**Background**

Contract sprayers and larger farms treat fields that are too wet, steep or small for a tractor. They need an electric agricultural spraying quadcopter drone that one person can carry to the field edge by pickup, make ready, refill and clean. It works all season in spray mist, dust and rain.

**Goals**

- Carry 20 L (20 kg) of liquid.
- Stay in the air for 7 minutes on one charge, starting full.
- Lift at least 1.8 times its full weight at peak, for gusts and pull-ups.
- Spray up to 14 L/min, with a drop size that can be changed in flight.
- Tell the pilot how much liquid is left.
- Sense obstacles ahead and behind, and give the pilot a live forward view.

**Constraints**

- Ready to fly but without liquid, it weighs no more than 32 kg.
- For transport it is no wider than 900 mm. One person brings it to that width and back without tools.
- The energy store is changed, and the liquid container taken out for washing, without tools.
- The filler accepts a 44 mm filling gun.
- It survives a full-load landing on the feet of one side, with 100 N sideways at any one foot.
- Protection is IP55. Wetted parts stand up to pesticides and liquid fertiliser.
- 20,000 are built a year. This is a middle-priced working machine: cost matters, but a day lost in the season costs the owner more.
- The maker builds farm equipment in series and can pay for dedicated tooling. Its shop cannot process carbon-filled plastics, and final assembly is by hand in jigs.

The designer's answer:

**Lifting a full tank for seven minutes**

The liquid is 20 kg and the machine may weigh 32 kg. My first tally of the pieces comes nearer 34 kg, so I size for 54 kg, or 530 N. Each rotor then hovers at 132 N.

Rotor diameter settles the battery. With 1,270 mm rotors, each disc is 1.27 m² and the induced speed is √(132 / (2 × 1.2 × 1.27)) = 6.6 m/s. That makes 3.5 kW of ideal power for four, or about 6.3 kW from the battery at 56% overall. Fourteen cells of 52.22 V and 15.5 Ah hold 809 Wh. If 93% is usable, that gives 7.2 minutes. Rotors of 1,000 mm would fold more easily, but power rises with 1/diameter, to 8 kW, and the same pack lasts under 6 minutes. Going larger would need longer arms or overlapping discs: front and rear already pass within about 30 mm of each other in plan.

Each rotor sits directly on an outrunner motor with a 100 × 28 mm stator. A gearbox would allow a smaller motor but adds wear and oil in a wet place. Hover at 1,740 rpm takes about 1,340 W at the shaft, which is 7.4 N m against 9 N m continuous. I size the structure for 265 N, twice hover thrust. That would take nearly 15 N m; the motor's 14 N m peak gives about 250 N. At 59 rpm/V those 14 N m draw 86 A, so the controllers are sized for 88 A at peak. Two sealed 6002 bearings carry the shaft. The bell's drip skirt overhangs a raised lip on the base, so water is thrown off before it reaches the upper bearing.

The blades are moulded in PA6-GF30, since carbon filling is ruled out. A 225 g blade with its centre of mass 270 mm out pulls 4.3 kN at 2,540 rpm. On a 16 mm bush and an 11.6 mm thick hub, that is 23 MPa of bearing pressure. The section carries its weight well forward to delay twisting. Unloaded on a full pack of 14 × 4.2 V, the motor could reach 3,470 rpm, more than I expect a moist blade to stand, so the controllers cap the rotors at the speed for 250 N of lift: 2,400 rpm in air of 1.2 kg/m³ (1,740 × √(250 / 132)), rising to 2,540 rpm at 1.07 kg/m³, where the air twists the blades no harder.

**Arms that fold, but not in flight**

Open, the machine is about 2.7 m across its discs, so 900 mm needs arms that fold or come off. Loose arms mean four power connectors opened in spray residue every day. Folding them straight down fails on height: the front hinges are 290 mm above the ground and those arms are 633 mm long. So the arms fold alongside the body through 125°. To let them pass, the body slants 12° nose down and the pins lean 7° in front and 8° behind. The front arms then swing back and down, and the rear ones come forward over them.

The lean has a price. In front, lift presses the arm onto its stop. Behind, it tries to fold the arm: 265 N × sin 8° × 600 mm = 22 N m, or 325 N on a hook 68 mm from the pin. A sprung latch holds that, and a collar blocks its lever until it is turned. A magnetic sensor reports the latch. Flush with its rib, it would say "locked" with the latch about 4° short of shut, when the magnet, 36 mm from the pivot, still has 2.5 mm to go and the hook has lost two thirds of its grip. So it sits 2 mm deeper along its 18° lean, which leaves 0.6 mm, or 1°. Sensors differ, so each is set in the jig with a master latch. No motor starts until all four report.

Lift bends the front hinge with 265 N × 633 mm = 168 N m. Ears 58 mm apart turn this into 2.9 kN each on a 10 mm pin. The arm is a bought carbon tube, 40 × 2 mm. Where it leaves the root it carries 265 N × 548 mm on a section modulus of 2,160 mm³, or 67 MPa. An aluminium tube of that size would also stay below its yield, about 240 MPa in 6061-T6, but would be heavier.

At 20,000 a year the hinge seats, roots, latches, motor mounts and controller cases are die-cast in A380. They have draft along the die's opening and are machined only at fork faces, bores and threads. The frame is one 22 × 60 mm 6063 extrusion, cut into two side beams and four cross members. Its screw ports take M6 bolts at the ends, so there is nothing to weld.

**Standing on soft ground**

Two bent 24 × 2 mm 6061 hoops form the legs. A 100 N side push at a rear foot acts 335 mm below the socket's mouth. Taken as a plain cantilever, that is 33 N m on 703 mm³, or 48 MPa, and the weight adds about 13 MPa. Screws along the narrow beam alone resist this poorly. Each cast socket therefore reaches 43 mm inward to a third screw under a cross member.

**From filler to droplet**

The tank is rotationally moulded HDPE. It hangs between the beams and rests on three load cells. A float alone would give one level; the cells weigh what is left. The hold-down catches stay 1 mm clear of the tank so as not to disturb the weighing.

Fixed pressure nozzles would be simpler, but their drop size is tied to pressure and flow. I use two spinning discs under the rear rotors, adjustable up to 14,000 rpm. Bringing 0.117 kg/s to the rim speed of 53 m/s takes 325 W, or 0.22 N m, against 0.27 N m continuous.

Each disc has its own pump. A 33 mm impeller at 9,000 rpm reaches 15.5 m/s at the rim, which is worth about 1.2 bar. At 7 L/min that is 14 W in the liquid, against 66 W at the motor. A magnetic coupling drives the impeller through a closed cup, so there is no shaft seal for chemicals to attack. Wetted mouldings are HDPE, PP, PPS and PBT; seals are FKM.

**Current, signals and building order**

Controllers in the body would be easier to seal, but would send three motor leads through every hinge. I put them in finned cases under the motors. Each hinge then passes one power pair and a CAN lead, plus an antenna cable in front. The leads lie in a loose coil inside the tube, which gives the slack for folding. In the tail, two copper bars potted in a tray share out the battery current.

Motors, bearings, radars, cameras, pumps' drives, valves, flow meter, connectors and cells are bought. Radars look ahead and behind, a stereo pair looks ahead, and the pilot's camera tilts on a 0.02 N m motor. Its 32 g, even 20 mm off balance, needs only 0.006 N m.

The frame, seats and legs are bolted in a jig first, then the power tray, battery cradle and open avionics case. Complete arms are pinned on and their leads threaded and plugged in, with the controller cases let down. Covers, tank, battery and blades follow. For washing, two catches, one plug and two hose nuts free the tank by hand. One catch frees the battery.

**Against the brief**

- 20 L: the belly holds about 14 L and the shoulders 8 L before facets and hollows take roughly 1 L. Standing nose down, the tank may trap about 1 L of air behind the neck, which leaves barely 20 L. To be tested; if less goes in, the shoulders must grow or the roof behind the neck needs a vent.
- 7 minutes: 7.2 calculated in hover, without the spray drives. To be tested.
- Lift of 1.8: 4 × 250 N over 530 N gives 1.9. To be tested.
- 14 L/min and drop size: the drives have the power by calculation. Whether 1.2 bar also covers the losses in hoses, flow meter and valves at 7 L/min each must be worked out before release, then tested.
- Remaining liquid: weighed by the three cells; accuracy in flight to be tested.
- Obstacle sensing and view: equipment provided, to be tested.
- 32 kg: missed, by about 2 kg on my tally; see 3 below.
- 900 mm: met. The folded arm, stowed blades and their lean reach about 230 + 100 + 25 mm from the centre, so about 710 mm overall. Folding needs no tools.
- Battery and tank without tools: met.
- 44 mm gun: met; the neck is about 62 mm inside.
- Landing: under a load at rest the rear leg holds by calculation, at about 61 MPa against the 240 MPa at which 6061-T6 yields; sockets, screws and impact are to be tested.
- IP55 and chemical resistance: to be tested.
- Cost: not costed. The tooling suits 20,000 a year.

Some weak spots remain. The first two could throw a blade or drop the machine, so they can't stay; the last two are open as well. I estimate that a moist blade twists itself unstable near 3,160 rpm, not far above the 2,540 rpm I allow. Hinge ears and knuckles may see 90 to 110 MPa locally at 265 N of lift. Four blind taps leave only 0.9 mm of the controller case's floor, so their depth must be held and the floor above them thickened before release. The tube clamps take 1.5 N m per screw and no more, so the case must be marked with that figure for whoever opens it in the season.

Still to be done, and not yet in the model below. All five hold up its release:

1. Spin moist blades behind a guard to find their true limit; if it is below 2,880 rpm, a fifth above the cap of 2,400, they must be made stiffer.
2. Load the cast hinge seats and roots over and over to 265 N of lift. If they crack, ears and knuckles must be thicker, which adds weight.
3. Ask the buyer whether 34 kg will do, as the flight sums already carry it. If not, 2 kg and any weight that 2 adds must come out of parts other than the hinge seats and roots, and the strength of those parts be worked out again.
4. Work out the pressure losses from pump to disc at 7 L/min. If they exceed 1.2 bar, hoses and fittings need wider bores.
5. Thicken the controller case's floor above the four blind taps, and mark the case with the clamp screws' 1.5 N m.

design.py (build123d, millimetres) builds the pieces and their assembly, and ends with product, the parts list, where each made piece names the folder of its shop programs. Its other words: bodies: what moves as one, the first standing still; joins: how the copies of a body hold; joints: a tree, each at 0 in the pose drawn; stops: copies that meet at the end of a range; couples: gears, screws, belts and cables; springs: their two ends; cables: drawn only; order: each copy with the way it comes from, and how far; show: about six seconds of the product at work; set: formed after fitting; bends: pressed aside as the other moves; limbs: a latch, tab or flap that bends as part of its piece; carries: the load of its use; yearly: how many are made in a year; spec: the ratings, loads, sizes and flows of such a product; drives: what moves each axis; tools: tool points with their payload; balances: it walks, flies, swims or balances. Part 1 of 5:

FILE: design.py
import functools
import math

from build123d import *


# ---- Body. Its own axes: x across, y along the beams toward the tail, z square to them.
BODY_HEIGHT, BODY_SLANT = 355, 12
BEAM_W, BEAM_H, BEAM_WALL, BEAM_X, BEAM_END = 22, 60, 1.8, 139, 400
PORT_Z, PORT_D, PORT_RIB = 22, 5, 8.6  # screw ports for M6
BEAM_OUT, BEAM_IN, BEAM_TOP = BEAM_X + BEAM_W / 2, BEAM_X - BEAM_W / 2, BEAM_H / 2
MID_CROSS_Y, END_CROSS_Y = 212, 380
HARNESS_Y, HARNESS_Z, HARNESS_D, CROSS_WAY_X = 274, -2, 25, 110
UNIT_PITCH, UNIT_FOOT = 60, 4  # screws of load cells, flow meter and rear radar

# ---- Arms. FRONT and REAR are the signs of y; the corners are (side, end).
FRONT, REAR = -1, 1
CORNERS = [(1, FRONT), (-1, FRONT), (1, REAR), (-1, REAR)]
CORNER_NAMES = ["front right", "front left", "rear right", "rear left"]
HINGE_X, HINGE_Y, HINGE_Z = 200, 310, {FRONT: 0, REAR: -8}
SWEEP, DROOP, ARM_LENGTH = {FRONT: 33, REAR: 35}, {FRONT: 1.5, REAR: 1}, {FRONT: 633, REAR: 600}
HINGE_ROLL, FOLD = {FRONT: 7, REAR: 8}, 125  # the front arms fold under the rear ones
TUBE_D, TUBE_WALL, TUBE_START, TUBE_SHORT = 40, 2, 5, 128
PIN_Y, PIN_D, BUSH_D, KNUCKLE_D, KNUCKLE_Z = 35, 10, 12, 25, 24.7
EAR_IN, EAR_OUT, EAR_R, FORK_FLOOR, FORK_BACK, FORK_R = 25.9, 32.4, 13, -13.4, 21.6, 4.2
TURRET_W, TURRET_H, SEAT_WALL, SEAT_FLANGE, SEAT_BOLT_Y = 48, 60, 3.5, 7, {FRONT: 345, REAR: 364}
SEAT_OUTLINE = {FRONT: [(199, 31), (199, -61), (245, -61), (322, -30), (378, -30), (378, 40), (280, 40)],
                REAR: [(175, -29.5), (175, 20), (228, 55), (256, 55), (325, 30), (373, 30), (373, -30), (322, -46), (284, -46), (268, -29.5)]}
ROOT_D, ROOT_LENGTH, ROOT_BORE, WAY_D, ROOT_BOLT_X, ROOT_BOSS_Z = 48, 85, 40.2, 32, 45, 26
COLLAR_X, COLLAR_HALF, COLLAR_SEAT, COLLAR_TURN = 77, 5, 46, 90
HINGE_WAY, HINGE_WAY_WALL, HINGE_WAY_LIP = 30, 2.3, 1.5  # grommets on both sides of the fold
CATCH, LATCH_PIVOT, LATCH_PIN_D, LATCH_PIN_L, LATCH_TRAVEL = (0, -33), (27, -30.5), 6, 24, 14
PIN_LENGTH, SEAT_RELIEF, STOP_SCREW, STOP_WALL, SENSOR_X, CATCH_RIB = 65, 0.6, (-16.5, 15), 6.6, -9, -39.4
SENSOR = Pos(SENSOR_X, CATCH_RIB) * Rot(0, 0, 18) * Rot(90, 0, 0)  # leans, so that its tap passes the flange
HEEL_REACH, HEEL_R, HEEL_DIP = 18, 4, 21.9  # the folded arm's heel lies on the turret, so many degrees past the pin
BUFFER_FACE, BUFFER_DEPTH, BUFFER_Y, BUFFER_W, BUFFER_HALF, BUFFER_PROUD = -26, 12, 29.5, 8, 14, 5.6
LATCH_IN, LATCH_OUT, LATCH_WEB, LATCH_BACK, LATCH_NOSE, FIN_Z = 4.9, 11.8, -40, -46, -13, 4.5
SPRING_X, SPRING_SEAT, SPRING_D, SPRING_WIRE, SPRING_FREE = 47, -24.8, 9, 1, 20.5

# ---- Motor pods. Origin on the motor's axis, level with the tube; x points outward.
SPLIT, CASE_WALL, BAR_X, BAR_W, DECK_Z, CASE_FLOOR = 0.5, 2.5, (-128, 44), 60, 23, -36
ARM_LAMP_H, ARM_LAMP_FLOOR = 13, 3.5
DECK_T, SADDLE_X, SADDLE_BOLT_X, SADDLE_BOSS_Z, LUG_T = 3.5, -172, -149, 25, 6
SADDLE_WALL, SADDLE_SCREW_Y, LUG_BOSS_Z = 4.5, 26.5, 11  # the screws stand close to the tube, on bosses that grow out of the shell
CASE_SCREWS = [(x, s * y) for x, y in ((-162, SADDLE_SCREW_Y), (-137, SADDLE_SCREW_Y), (18, 35.5)) for s in (1, -1)]
MOTOR_SCREWS = [(x, y) for x in (17, -17) for y in (17, -17)]
PHASE_WAY_D, PHASE_HOLES = 6.5, [(-41, y) for y in (-10, 0, 10)]
FOOT_R, FOOT_TURN = 22, 30  # screws under the pod
ESC_X, ESC_Z, ESC_SIZE, ESC_HOLES = -42, -30.5, (162, 50), [(x, y) for x in (-75, 75) for y in (-20, 20)]
DROP_X, DROP_D, PLUG_WAY, LAMP_LANE = 0, 15, 12, 4  # ways that the leads pass with their plugs on
POD_R, POD_TOP, POD_BOTTOM, GUARD_WALL = 68, 43, -48, 2
GUARD_SCREWS = [(x, s * y) for x, y in ((-22, 53), (37, 44)) for s in (1, -1)]
STATOR_D, STATOR_H, STATOR_BORE, STATOR_Z, SLOTS, POLES = 100, 28, 40, 50, 36, 42
BEARING_BORE, BEARING_D, BEARING_H, BEARING_Z = 15, 32, 9, (29, 69)  # bearing 6002-2RS
SHAFT_D = BEARING_BORE - 0.02  # room for retaining compound
BASE_D, BASE_LIP_D, BASE_TOP = 64, 27, STATOR_Z + STATOR_H + 3  # the lip stands above the stator, as a dam against water
CAN_D, CAN_BORE, CAN_Z, BELL_Z, BELL_D, SPIGOT_Z, HUB_Z = 108, 105, 47, 84, 120, 79.5, 95
HUB_FOOT, HEAD_D, DRIP_R = 78.7, 19, 21.5
HUB_SCREWS = [(x, y) for x in (12, -12) for y in (12, -12)]
ROTOR_D, BLADE_PIVOT, PLATE_T, BLADE_ROOT_T, BLADE_ROOT_R, SLEEVE_D, SLEEVE_H, WASHER_T = 1270, 44, 4, 6.2, 27, 16, 14.6, 3.9
BLADE_Z = HUB_Z + PLATE_T + WASHER_T + BLADE_ROOT_T / 2
# station, leading edge, chord, pitch, thickness, rise
BLADE = [(18, 24, 49, 0, 5.6, 0), (32, 24, 52, 0, 5.8, 0), (46, 24, 55, 2, 6, 0.2), (66, 25, 62, 8, 6.2, 1), (100, 28, 76, 16, 6.2, 3), (147, 32, 92, 17, 6.2, 6),
         (227, 31, 88, 13.5, 6.2, 10), (322, 26, 74, 10.5, 5.9, 15), (422, 20, 59, 8.5, 4.6, 21), (507, 13, 45, 7, 3.3, 26), (562, 6, 32, 6.5, 2.4, 29), (ROTOR_D / 2 - BLADE_PIVOT, -3, 16, 6, 1.7, 31)]
BLADE_LAND, BLADE_NECK, BLADE_PAD, BLADE_HUB, BLADE_CAMBER, WASHER_D = 0.9, 70, 34, (22, 11.6), 0.035, 32
ROTOR_ANGLE, ROTOR_HAND = [55, 40, 10, 18], [1, -1, -1, 1]  # 1 turns anticlockwise from above

# ---- Atomizers, in the pod's axes
STALK_END, DISC_MOTOR_Z, FEED_Z, FEED_FLOOR, DISC_HUB_Z, DISC_Z, DISC_D, HOUSING_D = -201, -232, -240, -244.5, -246, -254, 72, 46
FEED_SCREWS, DISC_MOTOR_SPIGOT, SMALL_MOTOR_PITCH = [(0, 15), (0, -15)], (39.6, 9), 19
VALVE_X, VALVE_Z, VALVE_PITCH, VALVE_PORT_Y, ELBOW_X, ELBOW_TOP = 28, -152, 20, 11.5, 34, -223.5
HOSE_D, HOSE_OFFSET, HOSE_CLIP_X, BARB = 12, 28.5, (150, 360), 9.5
HOSE_DROP, HOSE_Z = (3, 36.5), -7  # where the hose passes through the pod

# ---- Landing gear
HOOP_D, HOOP_WALL, HOOP_R, TRACK, ARCH_Z, ARCH_Y, FOOT_Y, HOOK_REACH = 24, 2, 48, 179, 76, 138, 195, 29
LEG_Y, LEG_SPLAY, LEG_RAKE = {FRONT: -338, REAR: 250}, {FRONT: 9, REAR: 6}, {FRONT: -10, REAR: 0}
SOCKET_DEPTH, SOCKET_FLOOR, SOCKET_FLANGE, SOCKET_PITCH, SOCKET_BOLT_Z, SOCKET_BOLT_TURN = 44, 6, 5, 60, 30, 35
BRACE_X, BRACE_Y = 96, {FRONT: -END_CROSS_Y, REAR: MID_CROSS_Y}  # a third screw, under the cross member, takes the side load

# ---- Tank: a point and the outward normal of each facet
TANK_WALL, TANK_R, TANK_SEAT, NECK, NECK_D, NECK_TOP = 3, 12, 42, (98, -78), 90, 165
NECK_H, NECK_PITCH, FILL_D = 19, 3, 68
OUTLET_Y, OUTLET_Z, FLOOR_SLANT, OUTLET_D, FLOAT_AT = -115, -94, 10, 18, (0, 70)
TANK_TOP = [((0, 0, 107), (0, 0, 1)), ((0, 0, TANK_SEAT), (0, 0, -1)), ((0, -222, 54), (0, -1, 0.12)), ((0, 226, 54), (0, 1, 0.2)),
            ((180, -140, 54), (1, 0.08, 0.07)), ((180, -150, 54), (1, -1, 0.15)), ((116, 170, 107), (1, 0.07, 0.9))]
TANK_BELLY = [((0, 0, 80), (0, 0, 1)), ((123.5, 0, 30), (1, 0, -0.04)), ((0, -196, 30), (0, -1, -0.05)), ((0, 196, 30), (0, 1, -0.05)),
              ((0, OUTLET_Y, OUTLET_Z), (0, -math.sin(math.radians(FLOOR_SLANT)), -math.cos(math.radians(FLOOR_SLANT)))), ((0, -142, -89), (0, -0.5, -1)), ((120, 100, -60), (1, 0.08, -0.45))]
SCOOP_Y, SCOOP_R, SCOOP_SLANT = -20, 200, 5
LOAD_CELL_Y, GLIDE_Y = -100, 120
LEDGE_X, LEDGE_Z, LEDGE_FALL, TANK_CATCH_W = 157, TANK_SEAT + TANK_R + 4, 9, 30
# ---- Pumps, along their own z from the middle of the tee
PUMP_DROP, TEE_END, VOLUTE_END, CUP_END, LANTERN_END, PUMP_SQUARE = 28, 22, 38, 41, 75, 48
PUMP_SCREWS = [(x, y) for x in (19, -19) for y in (19, -19)]
CHAMBER_D, SPOUT_Z, SPOUT_END, SEAL_DEPTH = 36, 30, 40, 1.55
TEE_FLANGE, LANTERN_FLANGE, DRAIN_D, DRAIN_Z = 5.2, 4.5, 20, -PUMP_DROP - PUMP_SQUARE / 2

# ---- Nose, tail and battery, in the body's axes
COVER_WALL, NOSE_R, NOSE_FACE, NOSE_SKIRT, NOSE_END, NOSE_EAVE = 2.5, 6, -425, -373, -228, 40
NOSE_BACK = ((0, -200, 0), (0, 1, 0))
ROOF, BROW = ((0, -420, 81), (0, -0.02, 1)), ((32, -482, 42), (0.62, -0.5, 0.6))
NOSE_SHOULDERS = [NOSE_BACK, ((0, NOSE_FACE, 0), (0, -1, 0)), ((158.3, NOSE_FACE, 0), (1, -0.04, 0)), ((0, NOSE_FACE, 58), (0, -0.02, 1)), ((0, NOSE_FACE, -47), (0, -0.03, -1)),
                  ((0, NOSE_FACE, 44), (0, -0.6, 1)), ((146, NOSE_FACE, 58), (1, -0.04, 1))]
NOSE_PROW = [NOSE_BACK, ROOF, BROW, ((0, -482, 0), (0, -1, 0)), ((32, -482, 0), (0.9, -1, 0)), ((0, -482, 50), (0, -1, 0.8)), ((36, -420, 81), (0.38, -0.02, 1)),
             ((108, -420, 0), (1, -0.02, 0)), ((0, -482, -14), (0, -0.5, -1)), ((0, NOSE_FACE, -41), (0, -0.03, -1))]
NOSE_CHIN = [NOSE_BACK, ((0, NOSE_FACE + 9, 0), (0, -1, 0)), ((0, 0, -20), (0, 0, 1)), ((0, NOSE_FACE, -90), (0, -0.03, -1)), ((138, NOSE_FACE, -50), (1, -0.03, -0.15)), ((0, NOSE_FACE + 9, -72), (0, -1, -0.9))]
LAMP_SIZE, LAMP_FACE = (30, 68), -440
STEREO_X, STEREO_Z, STEREO_BACK, STEREO_SCREW_X = 47, 22, -453, 20
BAY_W, BAY_TOP, BAY_BACK, GIMBAL, YOKE_IN, YOKE_SCREWS = 58, -10, NOSE_FACE - 3, (-460, -62), 23, [(11, -32), (-11, -32)]
VENT = (56, 58)
GIMBAL_WAY_Z, METER_PORT_Y = -32, -9
RADAR_D, RADAR_FOOT, RADAR_TOP, RADAR_SCREW_X = 62, 28, 106, 16
CASE_Y, CASE_SIZE, CASE_BOTTOM, FLANGE_TOP, GROMMET_D, GROMMET_Z = -296, (212, 132), -30, BEAM_TOP + 3, 24, 0
LID_SCREWS = [(k * x, k * y) for x, y in ((114, 33), (114, -33), (70, 69.5), (0, 69.5), (-70, 69.5)) for k in (1, -1)]
FLANGE_SCREWS = [(x, y) for x in (BEAM_X, -BEAM_X) for y in (56, -56)]
BOARD_T, BOARD_X, BOARD_Z, BOARD_SIZE, BOARD_HOLES = 1.6, 57, -19, (76, 104), [(x, y) for x in (33, -33) for y in (47, -47)]
POWER_SIZE, POWER_HOLES, POWER_GAP = (156, 54), [(x, z) for x in (88, -88) for z in (PORT_Z, -PORT_Z)], 6.5
TRAY_WALL, TRAY_RIM, POTTING_TOP, PLUG_FLANGE = 2.2, 7, 5, 4.5
TAIL_SIZE, TAIL_DEPTH = (308, 72), 54
BATTERY_Y, BATTERY_SIZE, BATTERY_BOTTOM, BATTERY_RIM, BATTERY_TOP, PLUG_Y = 299, (190, 130), -110, 38, 68, 122
HANDLE_PITCH, BUTTON_AT, CATCH_Y, CATCH_PITCH, RTK_Y = 110, (0, 48), 322, 16, 272
RELIEF_AT, RELIEF_D = (0, 86), 25
CONVERTER_TOP = -14

# ---- Leads
MAIN_LEAD, POWER_LEAD, PHASE_LEAD, TRUNK, LEAD, THIN_LEAD, COAX, LANE_R = 13, 6.5, 4, 4.4, 3, 2.2, 1.8, 9.5  # the first two have 50 and 10 mm2 of copper

# ---- Sockets and wire holes, in each board's own axes
ESC_PORTS = {"plus": (-74, -7), "minus": (-74, 7), "U": (-25.5, 1), "V": (-1.5, 1), "W": (22.5, 1), "bus": (34, 20), "lamp": (59, -20.5), "atomizer": (38.5, -18.5), "valve": (50, -20.5)}
POWER_PORTS = {FRONT: 52, REAR: 66, "pole": 7, "spray": (24, 22), "converter": (-24, 22), "data": (0, 22)}
POWER_CANS, PIGTAIL_PITCH, PIGTAIL_D, DATA_PINS_X, PLUG_H = [(38, -18.5), (-38, -18.5)], 4, 1.6, (2, -2), 12
POWER_CLAMP, POWER_FUSES = (46, 20), {"spray": (15.5, 22), "converter": (-15.5, 22)}
PLUG_PINS_X, WIRE_HOLE_D, PHASE_HOLE_D, BUS_BAR_SIZE, BUS_BAR_T, CONTACT_H = (7, 20), 4.4, 3.6, (144, 11), 2, 7
BUS_HOLES_X = [k * x for x in (*PLUG_PINS_X, POWER_PORTS[FRONT], POWER_PORTS[REAR]) for k in (1, -1)]
FLIGHT_PORTS = {name: (x, y) for y, row in ((44, ("rear left bus", "rear radar", "rear right bus")), (36, ("rear left lock", "spray", "rear right lock")),
                                           (28, ("front left bus", "supply", "front right bus")), (20, ("front left lock", "radio", "front right lock")))
                for x, name in zip((-16, 0, 17), row)}
NOSE_PORTS = ["right lamp", "stereo", "front radar", "left lamp", "camera", "gimbal"]
FLIGHT_PORTS.update({name: (26, 10 - 8 * k) for k, name in enumerate(NOSE_PORTS)}, battery=(-30, 36), inertial=(-14, -22))
INERTIAL_AT, INERTIAL_SIZE, INERTIAL_PORT, DAMPER_D, DAMPER_H, BALLAST_T = (-14, -39), (28, 24), (0, 7), 6, 6, 3
SPRAY_PORTS = {name: (x, y) for y, row in ((44, ("right pump", "flow meter", "supply")), (35, ("left pump", "rear cell", "right cell")), (26, ("float", "left cell")), (17, ("bus",)))
               for x, name in zip((-17, -1, 15), row)}

CUT, COMMON = Mode.SUBTRACT, Mode.INTERSECT
PITCH = {2.5: 0.45, 3: 0.5, 4: 0.7, 5: 0.8, 6: 1, 8: 1.25, 20: 2.5}
ALONG_X = Plane.YZ  # sketch y, z; depth x
ALONG_Y = Plane.ZX  # sketch z, x; depth y


def sin(degrees):
    return math.sin(math.radians(degrees))


def cos(degrees):
    return math.cos(math.radians(degrees))


def tan(degrees):
    return math.tan(math.radians(degrees))


def circle_of(radius, angles):
    return [(radius * cos(a), radius * sin(a)) for a in angles]


def spot(place, *point):
    """A point of a placed piece, in the axes that it is placed in."""
    return (place * Pos(*point)).position


def way(place, *direction):
    return spot(place, *direction) - place.position


def facing(point, normal):
    """The place of a fastener at a point, with its z along the normal."""
    return Plane(Vector(point), z_dir=Vector(normal)).location


# ---- Skeleton
BODY = Pos(0, 0, BODY_HEIGHT) * Rot(BODY_SLANT, 0, 0)


def arm_place(side, end):
    along = Vector(side * cos(SWEEP[end]) * cos(DROOP[end]), end * sin(SWEEP[end]) * cos(DROOP[end]), -sin(DROOP[end]))
    return Plane(spot(BODY, side * HINGE_X, end * HINGE_Y, HINGE_Z[end]), along, along.cross(Vector(0, 0, 1).cross(along))).location


def hinge_place(side, end):
    """x along the open arm, y toward the side that it folds to, z along the pin."""
    return arm_place(side, end) * Rot((180 if side == end else 0) - side * HINGE_ROLL[end], 0, 0)


def leg_place(side, end):
    """Under the beam, z down the leg; in the body's axes."""
    return Pos(side * BEAM_X, LEG_Y[end], -BEAM_TOP) * Rot(180 + LEG_RAKE[end], side * LEG_SPLAY[end], 0)


def hoop_corners(side):
    tops, heels = {}, {}
    for end in (FRONT, REAR):
        leg = BODY * leg_place(side, end)
        tops[end], down = spot(leg, 0, 0, SOCKET_FLOOR), way(leg, 0, 0, 1)
        heels[end] = tops[end] + down * ((HOOP_D / 2 - tops[end].Z) / down.Z)
    arch = [(TRACK, -FOOT_Y, HOOP_D / 2), (TRACK - 6, -ARCH_Y, ARCH_Z), (TRACK - 6, ARCH_Y, ARCH_Z), (TRACK, FOOT_Y, HOOP_D / 2)]
    return [tops[FRONT], heels[FRONT], *[Vector(side * x, y, z) for x, y, z in arch], heels[REAR], tops[REAR]]


ARMS = [arm_place(*corner) for corner in CORNERS]
HINGES = [hinge_place(*corner) for corner in CORNERS]
PODS = [arm * Pos(ARM_LENGTH[end], 0, 0) for arm, (side, end) in zip(ARMS, CORNERS)]
ROTORS = [pod * Rot(0, 0, angle - side * end * SWEEP[end]) for pod, angle, (side, end) in zip(PODS, ROTOR_ANGLE, CORNERS)]
STALKS = [pod * Rot(0, 0, side * FOOT_TURN) for pod, (side, end) in zip(PODS, CORNERS)]
FLOOR = Pos(0, OUTLET_Y, OUTLET_Z) * Rot(-FLOOR_SLANT, 0, 0)
PUMPS = [BODY * FLOOR * Plane((0, 0, -PUMP_DROP), (0, 1, 0), (side, 0, 0)).location for side in (1, -1)]
ROOF_SEAT = Plane(ROOF[0], (1, 0, 0), ROOF[1]).location
RADAR = Pos(spot(BODY, *ROOF[0]))
AVIONICS, BATTERY = BODY * Pos(0, CASE_Y, 0), BODY * Pos(0, BATTERY_Y, 0)
LOAD_CELLS = [Pos(BEAM_X, LOAD_CELL_Y, BEAM_TOP) * Rot(0, 0, 90), Pos(-BEAM_X, LOAD_CELL_Y, BEAM_TOP) * Rot(0, 0, 90), Pos(0, MID_CROSS_Y, BEAM_TOP)]
TANK_CATCHES = [BODY, BODY * Rot(0, 0, 180)]
POWER_Y = END_CROSS_Y + BEAM_W / 2 + POWER_GAP
POWER = BODY * Pos(0, POWER_Y, 0) * Rot(-90, 0, 0)
TILT = BODY * Pos(YOKE_IN, *GIMBAL) * Rot(0, -90, 0)


# ---- Sketches and features
def rect(width, length, radius=0, x=0, y=0):
    return [(x + a * width / 2, y + b * length / 2, radius) for a, b in ((-1, -1), (1, -1), (1, 1), (-1, 1))]


def span(x0, x1, y0, y1, radius=0):
    return rect(abs(x1 - x0), abs(y1 - y0), radius, (x0 + x1) / 2, (y0 + y1) / 2)


def sketch(corners, z=0, inset=0):
    """A face through corners (x, y) or (x, y, radius), drawn in all round by inset."""
    points = [Vector(c[0], c[1], z) for c in corners]
    sense = math.copysign(1, sum(a.cross(b).Z for a, b in zip(points, points[1:] + points[:1])))
    runs = []
    for k, corner in enumerate(corners):
        a, b = (points[k] - points[k - 1]).normalized(), (points[(k + 1) % len(points)] - points[k]).normalized()
        tip = points[k] + Vector(0, 0, sense).cross(a + b) * (inset / (1 + a.dot(b)))
        if len(corner) > 2 and corner[2]:
            radius, half = max(corner[2] - inset * sense * math.copysign(1, a.cross(b).Z), 0.2), a.get_angle(b) / 2
            runs.append([tip - a * radius * tan(half), tip + (b - a).normalized() * radius * (1 / cos(half) - 1), tip + b * radius * tan(half)])
        else:
            runs.append([tip])
    edges = []
    for run, following in zip(runs, runs[1:] + runs[:1]):
        if len(run) == 3:
            edges.append(Edge.make_three_point_arc(*run))
        if (run[-1] - following[0]).length > 1e-5:
            edges.append(Edge.make_line(run[-1], following[0]))
    return Face(Wire(edges))


def pad(corners, z0, z1, draft=0, mode=Mode.ADD, on=Plane.XY):
    """Extrudes the outline from z0 to z1, narrowing by the draft."""
    if draft:
        return loft([on * sketch(corners, z0), on * sketch(corners, z1, abs(z1 - z0) * tan(draft))], ruled=True, mode=mode)
    return extrude(on * sketch(corners, z0), z1 - z0, dir=on.z_dir, mode=mode)


def pad_both(corners, half, draft, z=0, mode=Mode.ADD, on=Plane.XY):
    """Extrudes the outline to both sides of a parting at z."""
    return loft([on * sketch(corners, z + k * half, abs(k) * half * tan(draft)) for k in (-1, 0, 1)], ruled=True, mode=mode)


def turned(profile, mode=Mode.ADD, on=Plane.XY):
    """Revolves a profile of (radius, z) or (radius, z, fillet)."""
    return revolve(on * (Plane.XZ * sketch(profile)), Axis(on.origin, on.z_dir), mode=mode)


def boss(d, z0, z1, draft=0, at=((0, 0),), mode=Mode.ADD, on=Plane.XY):
    """Round bosses or cored holes, d across at z0 and narrowing toward z1."""
    profile = [(0, z0), (d / 2, z0), (d / 2 - abs(z1 - z0) * tan(draft), z1), (0, z1)]
    return add([turned(profile, Mode.PRIVATE, Plane(on.location * Pos(x, y))) for x, y in at], mode=mode)


def hole(at, along, d, depth, kind="drill"):
    """kind: drill, ream or tap; depth is that of the full size."""
    return {"at": Vector(at), "along": Vector(along).normalized(), "d": d, "depth": depth, "kind": kind}


def pilot(h):
    """Diameter and depth of the drill that goes first."""
    if h["kind"] == "tap":
        return h["d"] - PITCH[h["d"]], h["depth"] + 2 * PITCH[h["d"]]
    return h["d"] - 0.2 * (h["kind"] == "ream"), h["depth"]


def drill(holes):
    cutters = []
    for h in holes:
        d, depth = pilot(h)
        side = [(h["d"] / 2, h["depth"]), (d / 2, h["depth"]), (d / 2, depth)] if h["kind"] == "tap" else [(h["d"] / 2, depth)]
        cutters.append(turned([(0, -1), (h["d"] / 2, -1), *side, (0, depth + 0.3 * d)], Mode.PRIVATE, Plane(h["at"], z_dir=h["along"])))
    add(cutters, mode=CUT)


def faceted(facets, radius, inset=0):
    """A block trimmed by the facets and their mirror images, with all edges rounded."""
    with BuildPart() as p:
        Box(1200, 1200, 1200)
        for (x, y, z), (a, b, c) in facets:
            for side in (1, -1) if a else (1,):
                normal = Vector(side * a, b, c).normalized()
                split(bisect_by=Plane(Vector(side * x, y, z) - normal * radius, z_dir=normal), keep=Keep.BOTTOM)
        offset(amount=radius - inset, kind=Kind.ARC)
    return p.part


def open_ring(inner, outer, half, mouth, x=0, toward=0):
    """A C about (x, 0) that springs over a tube, open over the angle mouth, with draft to both sides."""
    lean, on = half * tan(1), Plane(Pos(x, 0) * Rot(0, 0, toward))
    with BuildPart() as p:
        turned([(inner, 0), (inner + lean, -half), (outer - lean, -half), (outer, 0), (outer - lean, half), (inner + lean, half)], on=on)
        pad_both([(0, 0), *circle_of(2 * outer, (-mouth / 2, 0, mouth / 2))], half + 1, -1, mode=CUT, on=on)
    return p.part


def mirrored(shape, about):
    with BuildPart() as p:
        add(shape)
        mirror(about=about, mode=Mode.REPLACE)
    return p.part


# ---- Frame
BEAM_OUTLINE = rect(BEAM_W, BEAM_H, 2)
BEAM_VOIDS = [rect(BEAM_W - 2 * BEAM_WALL, 31.4, 1.5)] + [span(a * PORT_RIB / 2, a * (BEAM_W / 2 - BEAM_WALL), b * 17.5, b * (BEAM_TOP - 2), 1) for a in (1, -1) for b in (1, -1)]


def profile_bar(half):
    """The frame's extrusion, along y."""
    with BuildPart() as p:
        with BuildSketch(Plane.XZ):
            add(sketch(BEAM_OUTLINE))
            add([sketch(void) for void in BEAM_VOIDS], mode=CUT)
            with Locations((0, PORT_Z), (0, -PORT_Z)):
                Circle(PORT_D / 2, mode=CUT)
        extrude(amount=half, both=True)
    return p.part


def port_holes(half, depth):
    return [hole((0, end * half, z), (0, -end, 0), 6, depth, "tap") for end in (1, -1) for z in (PORT_Z, -PORT_Z)]


def side_beam_holes():
    across, face = (-1, 0, 0), BEAM_W / 2
    holes = [hole((face, end * y, z), across, 6.6, BEAM_W + 1) for end in (1, -1) for y in (MID_CROSS_Y, SEAT_BOLT_Y[end], END_CROSS_Y) for z in (PORT_Z, -PORT_Z)]
    holes += [hole((face, end * HARNESS_Y, HARNESS_Z), across, HARNESS_D, BEAM_W + 1) for end in (1, -1)]
    for end in (FRONT, REAR):
        holes += [hole((k * face, end * GLIDE_Y, PORT_Z), (-k, 0, 0), 3, 8, "tap") for k in (1, -1)]
        holes += [hole((0, LEG_Y[end] + k * SOCKET_PITCH / 2, -BEAM_TOP), (0, 0, 1), 5, 16, "tap") for k in (1, -1)]
    tops = [y + k * pitch / 2 for y, pitch in ((CASE_Y, 2 * FLANGE_SCREWS[0][1]), (BATTERY_Y, 2 * FLANGE_SCREWS[0][1]), (LOAD_CELL_Y, UNIT_PITCH), (CATCH_Y, CATCH_PITCH)) for k in (1, -1)]
    holes += [hole((0, y, BEAM_TOP), (0, 0, -1), 4, 16, "tap") for y in tops]
    holes += [hole((0, k * CATCH_PITCH / 2, -BEAM_TOP), (0, 0, 1), 4, 16, "tap") for k in (1, -1)]
    return holes + [hole((0, RTK_Y, BEAM_TOP), (0, 0, -1), 6, 16, "tap")] + port_holes(BEAM_END, 17)


def make_side_beam():
    with BuildPart() as p:
        add(profile_bar(BEAM_END))
        drill(side_beam_holes())
    return p.part


def cross_member_holes():
    holes = [hole((BEAM_W / 2, y, 0), (-1, 0, 0), HARNESS_D, BEAM_W + 1) for y in (-CROSS_WAY_X, 0, CROSS_WAY_X)]
    holes += [hole((BEAM_W / 2, y, z), (-1, 0, 0), 3, 10, "tap") for y, z in POWER_HOLES]
    holes += [hole((0, k * UNIT_PITCH / 2, up * BEAM_TOP), (0, 0, -up), 4, 16, "tap") for k in (1, -1) for up in (1, -1)]
    holes += [hole((0, k * BRACE_X, up * BEAM_TOP), (0, 0, -up), 5, 16, "tap") for k in (1, -1) for up in (1, -1)]
    return holes + port_holes(BEAM_IN, 20)


def make_cross_member():
    with BuildPart() as p:
        add(profile_bar(BEAM_IN))
        drill(cross_member_holes())
    return p.part


def seat_face(end):
    """The beam's outer face as the right-hand seat sees it; x along the beam, z outward."""
    return Plane(hinge_place(1, end).inverse() * BODY * Pos(BEAM_OUT, 0, 0) * ALONG_X.location)


def hinge_seat_holes(end):
    face = seat_face(end)
    holes = [hole(face.from_local_coords((end * y, z, SEAT_FLANGE)), -face.z_dir, 6.6, SEAT_FLANGE + 1) for y in (MID_CROSS_Y, SEAT_BOLT_Y[end]) for z in (PORT_Z, -PORT_Z)]
    return holes + [hole((0, PIN_Y, EAR_OUT), (0, 0, -1), PIN_D, 2 * EAR_OUT + 2, "ream"), hole((*CATCH, FIN_Z), (0, 0, -1), LATCH_PIN_D, 2 * FIN_Z + 2, "ream"),
                    hole((-SEAT_RELIEF, *STOP_SCREW), (-1, 0, 0), 6, 11, "tap"), hole(SENSOR.position, way(SENSOR, 0, 0, -1), 4, 22, "tap")]


def grommet_seat(back):
    """A hole in the wall that ends at back, sunk toward the parting of the fold so that the grommet's lip lies below it."""
    r, front = HINGE_WAY / 2, back - math.copysign(HINGE_WAY_WALL, back)
    return [(0, back), (r, back), (r + 0.12, front), (r + 1.9, front), (r + 2.1, 0), (0, 0)]


def hinge_seat(end, cast=False):
    face = seat_face(end)
    rim = [face.from_local_coords((end * y, z, 0)) for y, z in SEAT_OUTLINE[end]]
    wall, roof, box = TURRET_W / 2, TURRET_H / 2 - SEAT_WALL, BUFFER_Y + BUFFER_W / 2
    with BuildPart() as ear:
        pad([(-110, 2), (-2, 5), (EAR_R, 25, EAR_R), (EAR_R, PIN_Y + EAR_R, EAR_R), (-110, PIN_Y + EAR_R + 2.5)], 15, 40)
        pad(span(0, 60, EAR_IN - 0.25, EAR_OUT + 0.25), EAR_R, -111, -0.55, COMMON, ALONG_X)
    with BuildPart() as rib:
        pad([(-60, -45), (7, -45), (7, -27.2, 2), (-SEAT_RELIEF, -27), (-SEAT_RELIEF, -20), (-60, -20)], -10, 10)
        pad(span(CATCH_RIB + 0.17, -19, 0.7 - FIN_Z, FIN_Z - 0.7, 1), 7, -60, -0.6, COMMON, ALONG_X)
    with BuildPart() as p:
        pad([(q.Y, q.Z, 5) for q in rim], -118, 30, 0.9, on=ALONG_X)  # flange
        last = max(end * h["at"].Y for h in hinge_seat_holes(end)[:4]) + (10.5 if end == FRONT else 7)
        pad(span(-end * 150, end * last, -90, 90), -118, 30, 0.6, COMMON, ALONG_X)  # edge for the gate
        split(bisect_by=face.offset(SEAT_FLANGE), keep=Keep.BOTTOM)
        pad(rect(TURRET_W, TURRET_H, 10), -SEAT_RELIEF, -110, -1, on=ALONG_X)  # turret
        pad(span(10, box + SEAT_WALL, -roof, roof), BUFFER_FACE, -110, -1, on=ALONG_X)  # box for the buffer
        add([ear.part, mirrored(ear.part, Plane.XY), rib.part])
        split(bisect_by=face, keep=Keep.TOP)
        pad(span(SEAT_WALL - wall, wall - STOP_WALL, -roof, roof, 5.5), -4.5, -112, -1.3, CUT, ALONG_X)
        pad(span(0, box, 1 - roof, roof - 1, 1.5), BUFFER_FACE - SEAT_WALL, -112, -1, CUT, ALONG_X)
        pad(span(box - BUFFER_W - 3.3, box + 2, -BUFFER_HALF - 3.3, BUFFER_HALF + 3.3, 1.5), BUFFER_FACE - 2, BUFFER_FACE - BUFFER_DEPTH - SEAT_WALL, 2, on=ALONG_X)
        y, z = STOP_SCREW
        pad([(1 - wall, z - 6), (y + 6, z - 6), (y + 6, roof + 2), (1 - wall, roof + 2, 9)], -4, -9, 3, on=ALONG_X)  # boss for the stop screw
        boss(HINGE_WAY + 4.2, -10, -4.5, 3, mode=CUT, on=ALONG_X)
        turned(grommet_seat(-4.5), CUT, ALONG_X)
        pad(rect(BUFFER_W + 0.6, 2 * BUFFER_HALF + 0.6, 0.6, BUFFER_Y), BUFFER_FACE, BUFFER_FACE - BUFFER_DEPTH, 1.2, CUT, ALONG_X)
        if not cast:
            pad(span(FORK_BACK, 60, -EAR_IN, EAR_IN, FORK_R), FORK_FLOOR, 20, mode=CUT, on=ALONG_X)
            pad(span(0, 60, -EAR_IN, EAR_IN), -SEAT_RELIEF, 20, mode=CUT, on=ALONG_X)
            for k in (1, -1):
                pad(span(0, 60, k * EAR_OUT, k * 40), FORK_FLOOR, 20, mode=CUT, on=ALONG_X)
            drill(hinge_seat_holes(end))
    return p.part


def make_front_right_hinge_seat(cast=False):
    return hinge_seat(FRONT, cast)


def make_front_left_hinge_seat(cast=False):
    return mirrored(hinge_seat(FRONT, cast), Plane.XY)


def make_rear_right_hinge_seat(cast=False):
    return hinge_seat(REAR, cast)


def make_rear_left_hinge_seat(cast=False):
    return mirrored(hinge_seat(REAR, cast), Plane.XY)


ROOT_HOLES = [hole((0, PIN_Y, KNUCKLE_Z), (0, 0, -1), BUSH_D, 2 * KNUCKLE_Z + 2, "ream"), hole((*LATCH_PIVOT, FIN_Z), (0, 0, -1), LATCH_PIN_D, 2 * FIN_Z + 2, "ream"),
              *(hole((ROOT_BOLT_X, 0, k * ROOT_BOSS_Z), (0, 0, -k), 4, 8, "tap") for k in (1, -1))]
ROOT_CORE = [(0, TUBE_START + 0.5), (ROOT_BORE / 2 - 1.7, TUBE_START + 0.5), (ROOT_BORE / 2 - 0.3, ROOT_LENGTH), (0, ROOT_LENGTH)]
LATCH_STOP = (70, LATCH_PIVOT[1] + (70 - LATCH_PIVOT[0]) * tan(LATCH_TRAVEL) + (LATCH_WEB - LATCH_PIVOT[1]) / cos(LATCH_TRAVEL))


def make_arm_root(cast=False):
    r, flank = ROOT_D / 2, 15
    heel, toward = HEEL_REACH * tan(flank) + HEEL_R / cos(flank), Plane(Pos(0, PIN_Y) * Rot(0, 0, 180 + HEEL_DIP - FOLD))
    near, far, taper = COLLAR_X - COLLAR_HALF, COLLAR_X + COLLAR_HALF, [(7, 20), (22, KNUCKLE_Z - 1), (60, KNUCKLE_Z - 1)]
    groove = [(r, near - 6), (r + 1, near - 3), (r + 1, near - 0.4), (COLLAR_SEAT / 2, near - 0.1), (COLLAR_SEAT / 2, far + 0.1), (r + 1, far + 0.4)]
    with BuildPart() as p:
        turned([(0, 0), (r + 1.6, 0), (r + 1.6, 5, 1), (r, 10), *groove, (r + 1, ROOT_LENGTH), (0, ROOT_LENGTH)], on=ALONG_X)
        with BuildPart(mode=Mode.ADD):
            pad_both([(0.3, 8), (7, 8), (7, PIN_Y), (0.3, PIN_Y)], KNUCKLE_Z, 1.2)  # hinge leaf
            pad_both([(52, 8), (60, 8), (60, 11), (7, PIN_Y + 11), (5, PIN_Y + 5)], KNUCKLE_Z, 1)  # strut that takes the lift to the knuckle
            pad([*taper, *((y, -z) for y, z in taper[::-1])], 0, 61, mode=COMMON, on=ALONG_X)
        pad_both([(0, -heel), (HEEL_REACH + HEEL_R / sin(flank), 0, HEEL_R), (0, heel)], KNUCKLE_Z - 2, 1, on=toward)  # heel
        for k in (1, -1):
            boss(KNUCKLE_D, 0, k * KNUCKLE_Z, 1.2, [(0, PIN_Y)])
            boss(4.4, k * KNUCKLE_Z, 0, 1.2, [(13, -1)], CUT, toward)
            boss(13, 0, k * ROOT_BOSS_Z, 2, [(ROOT_BOLT_X, 0)])
        pad_both([(16, -22), (18, -36.5, 3), (36, -36.5, 3), (39, SPRING_SEAT, 2), (58, SPRING_SEAT, 2), (63, LATCH_STOP[1], 1), LATCH_STOP, (LATCH_STOP[0], -22)], FIN_Z, 2)  # latch lug, spring seat and stop
        boss(5.6, -23, SPRING_SEAT - 2.5, 4, [(0, SPRING_X)], on=ALONG_Y)
        turned(grommet_seat(TUBE_START), CUT, ALONG_X)
        boss(HINGE_WAY, TUBE_START, TUBE_START + 1, 3, mode=CUT, on=ALONG_X)
        if cast:
            turned(ROOT_CORE, CUT, ALONG_X)
            for k in (1, -1):
                boss(BUSH_D - 0.6, k * KNUCKLE_Z, 0, 1.2, [(0, PIN_Y)], CUT)
        else:
            turned([(0, TUBE_START), (ROOT_BORE / 2, TUBE_START), (ROOT_BORE / 2, ROOT_LENGTH - 0.6), (ROOT_BORE / 2 + 0.6, ROOT_LENGTH), (0, ROOT_LENGTH)], CUT, ALONG_X)
            drill(ROOT_HOLES)
    return p.part


LATCH_HOLES = [hole((*LATCH_PIVOT, LATCH_OUT), (0, 0, -1), LATCH_PIN_D + 0.05, 2 * LATCH_OUT + 2, "ream")]


def make_arm_latch(cast=False):
    hook, floor = CATCH[0] - LATCH_PIN_D / 2, CATCH[1] - LATCH_PIN_D / 2
    with BuildPart() as p:
        pad([(LATCH_NOSE, LATCH_BACK), (82, LATCH_BACK), (81.6, -38.6, 1), (43, -36, 4), (34, -24.8, 5), (20, -24.8, 5), (11, floor, 3), (hook + 0.1, floor, 2.5), (hook - 0.1, -30), (hook - 2, -30),
             (LATCH_NOSE + 0.3, -38, 1)], -12, 12)
        pad(span(-LATCH_OUT, LATCH_OUT, -25, 82.5, 4), LATCH_BACK, -20, 1.2, COMMON, ALONG_Y)
        pad(span(-LATCH_IN, LATCH_IN, -30, 90), LATCH_WEB, -20, -2.5, CUT, ALONG_Y)
        boss(5.6, LATCH_WEB, LATCH_WEB + 2.5, 6, [(0, SPRING_X)], on=ALONG_Y)
        boss(4.3, LATCH_WEB, LATCH_WEB - 2, 3, [(0, SENSOR_X)], CUT, ALONG_Y)  # seat of the sensor's magnet
        if not cast:
            drill(LATCH_HOLES)
    return p.part


def make_lock_collar():  # second catch: grips the root, and its lug blocks the latch's lever until its gap is turned under the lever
    r = COLLAR_SEAT / 2
    with BuildPart() as p:
        add(open_ring(r - 0.25, r + 3.6, COLLAR_HALF, 80, toward=-COLLAR_TURN))
        pad_both([(r, -9.5), (37.2, -8, 1), (37.2, 8, 1), (r, 9.5), (r + 2, 0)], COLLAR_HALF - 0.6, 1)
        pad_both(span(r + 4.5, 33.5, -4.5, 4.5, 1), COLLAR_HALF, -1, mode=CUT)
    return p.part


def make_latch_spring():
    with BuildPart() as p:
        turned(span(SPRING_D / 2 - SPRING_WIRE, SPRING_D / 2, 0, SPRING_SEAT - LATCH_WEB))
    return p.part


def make_arm_tube(side, end):  # the two cross holes stand the motor upright on the leaning hinge
    with BuildPart() as p:
        turned(span(TUBE_D / 2 - TUBE_WALL, TUBE_D / 2, TUBE_START, ARM_LENGTH[end] - TUBE_SHORT), on=ALONG_X)
        boss(4.2, -TUBE_D, TUBE_D, at=[(ROOT_BOLT_X, 0)], mode=CUT, on=Plane(Rot(-side * HINGE_ROLL[end], 0, 0)))
        boss(4.2, -TUBE_D, TUBE_D, at=[(ARM_LENGTH[end] + SADDLE_BOLT_X, 0)], mode=CUT)
    return p.part


CLAMP_T, CLAMP_D = 3, TUBE_D - 2 * TUBE_WALL + 0.6
CLAMP_HOLES = list(zip((POWER_LEAD, POWER_LEAD, COAX, LEAD), circle_of(LANE_R, range(45, 360, 90))))


def make_cable_clamp():  # seals the tube's end and takes the pull off the plugs; silicone stops the spare hole in the rear arms
    with BuildPart() as p:
        boss(CLAMP_D, 0, CLAMP_T)
        for d, centre in CLAMP_HOLES:
            boss(d, 0, CLAMP_T, at=[centre], mode=CUT)  # each lead is laid in through a knife slit from the rim
    return p.part


def make_fold_buffer():  # Shore 55 D; the heel squeezes past its ridge, which then keeps the arm folded
    r = BUFFER_W / 2
    with BuildPart() as p:
        pad([(-BUFFER_DEPTH, -r), (BUFFER_PROUD, 0.2 - r, r - 0.3), (BUFFER_PROUD, r - 0.2, r - 0.3), (-BUFFER_DEPTH, r)], -20, 20)
        pad(rect(20, 2 * BUFFER_HALF - 0.6), -BUFFER_DEPTH, 10, 1, COMMON, ALONG_X)
    return p.part


# ---- Landing gear
def leg_bolt(side):
    """In a leg's axes; x along the cross bolt."""
    return Pos(0, 0, SOCKET_BOLT_Z) * Rot(0, 0, side * SOCKET_BOLT_TURN)


def hoop_holes(side):
    bolts = [BODY * leg_place(side, end) * leg_bolt(side) for end in (FRONT, REAR)]
    return [hole(spot(bolt, HOOP_D / 2, 0, 0), way(bolt, -1, 0, 0), 4.5, HOOP_D + 1) for bolt in bolts]


def hoop(side):
    with BuildPart() as p:
        with BuildLine() as path:
            FilletPolyline(*hoop_corners(side), radius=HOOP_R)
        start, second = hoop_corners(side)[:2]
        with BuildSketch(Plane(start, z_dir=second - start)):
            Circle(HOOP_D / 2)
            Circle(HOOP_D / 2 - HOOP_WALL, mode=CUT)
        sweep(path=path.wire())
        drill(hoop_holes(side))
    return p.part


def make_right_hoop():
    return hoop(1)


def make_left_hoop():
    return mirrored(hoop(1), Plane.YZ)


def socket_face(end):
    """The beam's underside as the right-hand leg socket sees it."""
    return Plane(leg_place(1, end).inverse() * Pos(BEAM_X, LEG_Y[end], -BEAM_TOP) * Rot(180, 0, 0))


SOCKET_D, SOCKET_BORE = HOOP_D + 9.5, HOOP_D + 0.2


def leg_screws(end):
    """On the right-hand socket's face."""
    return [(0, SOCKET_PITCH / 2), (0, -SOCKET_PITCH / 2), (BRACE_X - BEAM_X, LEG_Y[end] - BRACE_Y[end])]


def leg_socket_holes(end):
    face = socket_face(end)
    holes = [hole(face.from_local_coords((x, y, SOCKET_FLANGE)), -face.z_dir, 5.5, SOCKET_FLANGE + 1) for x, y in leg_screws(end)]
    return holes + [hole(spot(leg_bolt(1), SOCKET_D / 2, 0, 0), way(leg_bolt(1), -1, 0, 0), 4.5, SOCKET_D + 2)]


def leg_socket(end, cast=False):
    face = socket_face(end)
    tip = face.from_local_coords((*leg_screws(end)[2], SOCKET_FLANGE))
    brace, reach = Plane((0, 0, 0), (tip.X, tip.Y, 0), (0, 0, 1)), math.hypot(tip.X, tip.Y)
    with BuildPart() as p:
        pad(rect(BEAM_W - 1.4, SOCKET_PITCH + 15, 4), -10, 16, 1)
        pad(span(0, reach + 8, -12.5, 12.5, 4), -20, 26, 1, on=brace)
        split(bisect_by=face.offset(SOCKET_FLANGE), keep=Keep.BOTTOM)
        boss(SOCKET_D - 0.6, SOCKET_DEPTH, -8, -1)
        for k in (1, -1):
            with BuildPart(mode=Mode.ADD):  # gussets
                pad(rect(4, SOCKET_PITCH + 7, 1, k * 7.9), -10, 30, 1)
                pad([(-40, -12), (40, -12), *((y, z - y * face.z_dir.Y) for y, z in ((40, -4), (0, 30), (-40, -4)))], -12, 12, mode=COMMON, on=ALONG_X)
            with BuildPart(mode=Mode.ADD):  # ribs of the brace
                pad(span(8, reach + 4, k * 5.4, k * 11, 1), -20, SOCKET_DEPTH, 1, on=brace)
                split(bisect_by=Plane(brace.from_local_coords((reach + 4, 0, tip.Z + 4)), z_dir=brace.x_dir * (SOCKET_DEPTH - 8 - tip.Z) + brace.z_dir * (reach - 4)), keep=Keep.BOTTOM)
        split(bisect_by=face, keep=Keep.TOP)
        if cast:
            boss(SOCKET_BORE - 0.6, SOCKET_DEPTH, SOCKET_FLOOR + 0.5, 1.6, mode=CUT)
        else:
            turned([(0, SOCKET_FLOOR), (SOCKET_BORE / 2, SOCKET_FLOOR), (SOCKET_BORE / 2, SOCKET_DEPTH - 0.6), (SOCKET_BORE / 2 + 0.6, SOCKET_DEPTH), (0, SOCKET_DEPTH)], CUT)
            drill(leg_socket_holes(end))
    return p.part


def make_front_right_leg_socket(cast=False):
    return leg_socket(FRONT, cast)


def make_front_left_leg_socket(cast=False):
    return mirrored(leg_socket(FRONT, cast), Plane.YZ)


def make_rear_right_leg_socket(cast=False):
    return leg_socket(REAR, cast)


def make_rear_left_leg_socket(cast=False):
    return mirrored(leg_socket(REAR, cast), Plane.YZ)


def make_skid_pad():
    with BuildPart() as p:
        add(open_ring(HOOP_D / 2 - 0.3, HOOP_D / 2 + 6, 18, 110))
    return p.part


def make_strap_hook():
    r = HOOP_D / 2
    with BuildPart() as p:
        add(open_ring(r - 0.15, r + 3.5, 5, 100, toward=180))
        pad_both([(r + 1.5, -2), (HOOK_REACH, -2, 5), (HOOK_REACH, 12, 1), (HOOK_REACH - 4, 12, 1), (HOOK_REACH - 4, 2, 1.5), (r + 1.5, 2)], 4.5, 1)
    return p.part


def make_hose_clip():
    with BuildPart() as p:
        add(open_ring(TUBE_D / 2 - 0.15, TUBE_D / 2 + 2.4, 5, 100, toward=180))
        add(open_ring(HOSE_D / 2, HOSE_D / 2 + 2.4, 5, 100, HOSE_OFFSET))
    return p.part


# ---- Motor pods
BAR = span(*BAR_X, -BAR_W / 2, BAR_W / 2, 8)
BAR_ROOM = span(BAR_X[0] + CASE_WALL, BAR_X[1] - CASE_WALL, CASE_WALL - BAR_W / 2, BAR_W / 2 - CASE_WALL, 5.5)
FOOT_SCREWS = circle_of(FOOT_R, (90 + FOOT_TURN, 270 + FOOT_TURN, 90 - FOOT_TURN, 270 - FOOT_TURN))


def clamp_shell(up, depth, floor):
    """Half of the tube clamp with half of the controller's room: the upper half for up = 1, the lower for -1."""
    with BuildPart() as bar:
        pad(BAR, up * SPLIT, up * depth, 2)
        fillet(bar.faces().sort_by(Axis.Z)[-1 if up > 0 else 0].edges(), 2)
    with BuildPart() as p:
        boss(TUBE_D + 2 * SADDLE_WALL, SADDLE_X - 2, BAR_X[0] + 6, on=ALONG_X)
        pad(span(SADDLE_X - 2, BAR_X[0] + 6, -35, 35), up * SPLIT, up * LUG_T)
        pad(span(SADDLE_X, BAR_X[0] + 5, -34.5, 34.5, 7), up * SPLIT, up * 30, 1.5, COMMON)
        add(bar.part)
        boss(13, up * 15, up * SADDLE_BOSS_Z, 3, [(SADDLE_BOLT_X, 0)])
        boss(13, up * SPLIT, up * LUG_T, 2, CASE_SCREWS[4:])
        pad(BAR_ROOM, up * SPLIT, up * (depth - floor), 2, CUT)
        boss(TUBE_D, SADDLE_X - 3, -TUBE_SHORT + 0.1, mode=CUT, on=ALONG_X)
        boss(WAY_D, SADDLE_X, BAR_X[0] + 6, mode=CUT, on=ALONG_X)
    return p.part


MOUNT_HOLES = ([hole((x, y, SPLIT), (0, 0, 1), 5, 13, "tap") for x, y in CASE_SCREWS] + [hole((x, y, DECK_Z), (0, 0, -1), 5.5, 5) for x, y in MOTOR_SCREWS]
               + [hole((x, y, DECK_Z), (0, 0, -1), PHASE_WAY_D, 5) for x, y in PHASE_HOLES] + [hole((SADDLE_BOLT_X, 0, SADDLE_BOSS_Z), (0, 0, -1), 4.5, 7)])

def make_motor_mount(cast=False):
    with BuildPart() as p:
        add(clamp_shell(1, DECK_Z, DECK_T))
        boss(11, LUG_T, LUG_BOSS_Z, 3, CASE_SCREWS)
        for x0, x1 in ((-119, -106), (-99, -88), (-81, -70)):
            for k in (1, -1):
                pad(span(x0, x1, k * (BAR_W / 2 - 2.4), k * (BAR_W / 2 + 2), 1), SPLIT, DECK_Z - 2.5, 2)  # ribs
        for x, y in CASE_SCREWS[4:]:
            pad(span(x - 4.5, x + 4.5, math.copysign(BAR_W / 2 - 1.5, y), y), 2, LUG_BOSS_Z, 2)
        boss(BEARING_D - 0.15, DECK_Z, BEARING_Z[0] - 0.2, 2.5)  # centring spigot
        boss(4, SPLIT, LUG_BOSS_Z, 2.5, CASE_SCREWS, CUT)
        boss(27, BEARING_Z[0], DECK_Z - 1, 3.5, mode=CUT)  # the deck stays closed over the controller
        pad(rect(3, BAR_W + 4), BEARING_Z[0], DECK_Z - 1, 4, CUT)  # drain under the motor
        if not cast:
            drill(MOUNT_HOLES)
    return p.part


ESC_POSTS = [(ESC_X + x, y) for x, y in ESC_HOLES]
CASE_HOLES = ([hole((x, y, -SPLIT), (0, 0, -1), 5.5, LUG_BOSS_Z + 1) for x, y in CASE_SCREWS] + [hole((x, y, ESC_Z), (0, 0, -1), 3, 7.5, "tap") for x, y in ESC_POSTS]
              + [hole((x, y, POD_BOTTOM + GUARD_WALL), (0, 0, 1), 4, 9.2, "tap") for x, y in FOOT_SCREWS]
              + [hole((SADDLE_BOLT_X, 0, -SADDLE_BOSS_Z), (0, 0, 1), 4.5, 7), hole((DROP_X, 0, CASE_FLOOR), (0, 0, 1), DROP_D, 4)])


def make_controller_case(cast=False):
    with BuildPart() as p:
        add(clamp_shell(-1, -CASE_FLOOR, CASE_WALL))
        boss(11, -LUG_T, -LUG_BOSS_Z, 3, CASE_SCREWS[:4])
        boss(4, -SPLIT, -LUG_BOSS_Z, 2.5, CASE_SCREWS[:4], CUT)
        for y in range(-24, 25, 8):
            pad(span(-106, -62, y - 1.5, y + 1.5, 1), CASE_FLOOR, -46, 3)  # cooling fins
        boss(8, CASE_FLOOR + CASE_WALL, ESC_Z, 3, ESC_POSTS)
        boss(8, CASE_FLOOR, -42, 3, ESC_POSTS)
        boss(9.5, CASE_FLOOR, POD_BOTTOM + GUARD_WALL, 2, FOOT_SCREWS)
        if not cast:
            drill(CASE_HOLES)
    return p.part


GASKET_T, GASKET_TAIL, GASKET_TAIL_Y = 1.5, BAR_X[0] - 17, SADDLE_SCREW_Y - 3
GASKET_HALF = [(BAR_X[1], BAR_W / 2, 8), (BAR_X[0], BAR_W / 2, 4), (BAR_X[0], GASKET_TAIL_Y, 1), (GASKET_TAIL, GASKET_TAIL_Y, 1), (GASKET_TAIL, TUBE_D / 2, 1), (BAR_X[0] + CASE_WALL, TUBE_D / 2, 1), BAR_ROOM[3], BAR_ROOM[2]]
CASE_GASKET = GASKET_HALF + [(x, -y, r) for x, y, r in GASKET_HALF[::-1]]


def make_case_gasket():  # closed-cell foam, squeezed by a third; its tails lie against the tube
    with BuildPart() as p:
        pad(CASE_GASKET, 0, GASKET_T)
    return p.part


GUARD_NOTCH = span(-POD_R - 6, -36, -BAR_W / 2 - 1.2, BAR_W / 2 + 1.2)
LAMP_NOTCH = span(-POD_R, -40, LAMP_LANE - 2.5, LAMP_LANE + 2.5)  # way for the lamp's lead
HOSE_NOTCH = span(-POD_R - 6, -38, -HOSE_DROP[1] - 7.5, HOSE_DROP[1] + 7.5)


def make_upper_guard():
    r, w = POD_R, GUARD_WALL
    with BuildPart() as p:
        turned([(r, 0), (r - 0.6, 19, 8), (53, POD_TOP, 3), (47, POD_TOP), (47.2, POD_TOP - w), (51.9, POD_TOP - w, 1), (r - 0.6 - w, 18.4, 6), (r - w, 0)])
        with BuildPart(mode=Mode.ADD):
            boss(6, 0, POD_TOP, -0.5, GUARD_SCREWS)
            turned([(0, 0), (r - 1, 0), (r - 1.6, 18.7), (52.5, POD_TOP - 1), (0, POD_TOP - 1)], COMMON)
        boss(2.45, 0, 26, 0.5, GUARD_SCREWS, CUT)
        pad(GUARD_NOTCH, 0, DECK_Z + 0.5, 3, CUT)
    return p.part


def make_lower_guard():
    r, w = POD_R, GUARD_WALL
    with BuildPart() as p:
        turned([(r, 0), (r - 0.8, -23, 8), (49, POD_BOTTOM, 8), (DROP_D / 2, POD_BOTTOM), (DROP_D / 2 + 0.2, POD_BOTTOM + w), (48, POD_BOTTOM + w, 6), (r - 0.8 - w, -22.3, 6), (r - w, 0)])
        with BuildPart(mode=Mode.ADD):
            boss(10, 0, POD_BOTTOM, -0.7, GUARD_SCREWS)
            turned([(0, 0), (r - 1, 0), (r - 1.8, -22.6), (48.5, POD_BOTTOM + 1), (0, POD_BOTTOM + 1)], COMMON)
        boss(6.6, -2.5, POD_BOTTOM, -0.7, GUARD_SCREWS, CUT)  # screw wells
        boss(3.3, 0, -3, 0, GUARD_SCREWS, CUT)
        boss(4.5, POD_BOTTOM, POD_BOTTOM + w, 0, FOOT_SCREWS, CUT)
        pad(GUARD_NOTCH, 0, CASE_FLOOR - 0.6, 3, CUT)
        pad(HOSE_NOTCH, 0, 2 * HOSE_Z, 3, CUT)
        boss(HOSE_D + 1.4, POD_BOTTOM, POD_BOTTOM + w + 1, 1, [(HOSE_DROP[0], k * HOSE_DROP[1]) for k in (1, -1)], CUT)
        pad(LAMP_NOTCH, CASE_FLOOR, CASE_FLOOR - 4.5, 3, CUT)
    return p.part


BASE_HOLES = [hole((x, y, DECK_Z), (0, 0, 1), 5, 12, "tap") for x, y in MOTOR_SCREWS]
BASE_SEAT = [(STATOR_BORE / 2 - 0.63, BASE_TOP), (STATOR_BORE / 2 - 0.03, BASE_TOP - 0.6), (STATOR_BORE / 2 - 0.03, STATOR_Z)]
BEARING_SEAT, BELL_BORE = BEARING_D - 0.02, BEARING_BORE  # N7 and H7
BASE_BORE = [(BEARING_SEAT / 2 + 0.6, DECK_Z), (BEARING_SEAT / 2, DECK_Z + 0.6), (BEARING_SEAT / 2, BEARING_Z[1] + BEARING_H), (BASE_LIP_D / 2, BEARING_Z[1] + BEARING_H), (BASE_LIP_D / 2, BASE_TOP)]


def make_motor_base(cast=False):
    foot = [(21.2, STATOR_Z), (21.7, DECK_Z + 4.5, 1.5), (BASE_D / 2 + 0.25 * cast, DECK_Z + 4.5), (BASE_D / 2 + 0.5 * cast, DECK_Z - 0.5 * cast)]
    raw = [(15.6, DECK_Z - 0.5), (14.4, BASE_TOP - 3.5), (13, BASE_TOP - 3.5), (12.7, BASE_TOP), (20.3, BASE_TOP), (20.8, STATOR_Z + 0.4)]
    with BuildPart() as p:
        turned(foot + (raw if cast else BASE_BORE + BASE_SEAT))
        boss(10.5, DECK_Z + 3, DECK_Z + 10, 2.5, MOTOR_SCREWS)
        boss(4, DECK_Z - 0.5, DECK_Z + 10, 2.5, MOTOR_SCREWS, CUT)
        if not cast:
            drill(BASE_HOLES)
    return p.part


BELL_HOLES = [hole((x, y, HUB_Z), (0, 0, -1), 5, 12, "tap") for x, y in HUB_SCREWS]
BELL_SPIGOT = [(CAN_BORE / 2 - 0.53, SPIGOT_Z), (CAN_BORE / 2 - 0.03, SPIGOT_Z + 0.5), (CAN_BORE / 2 - 0.03, BELL_Z), (BELL_D / 2, BELL_Z)]
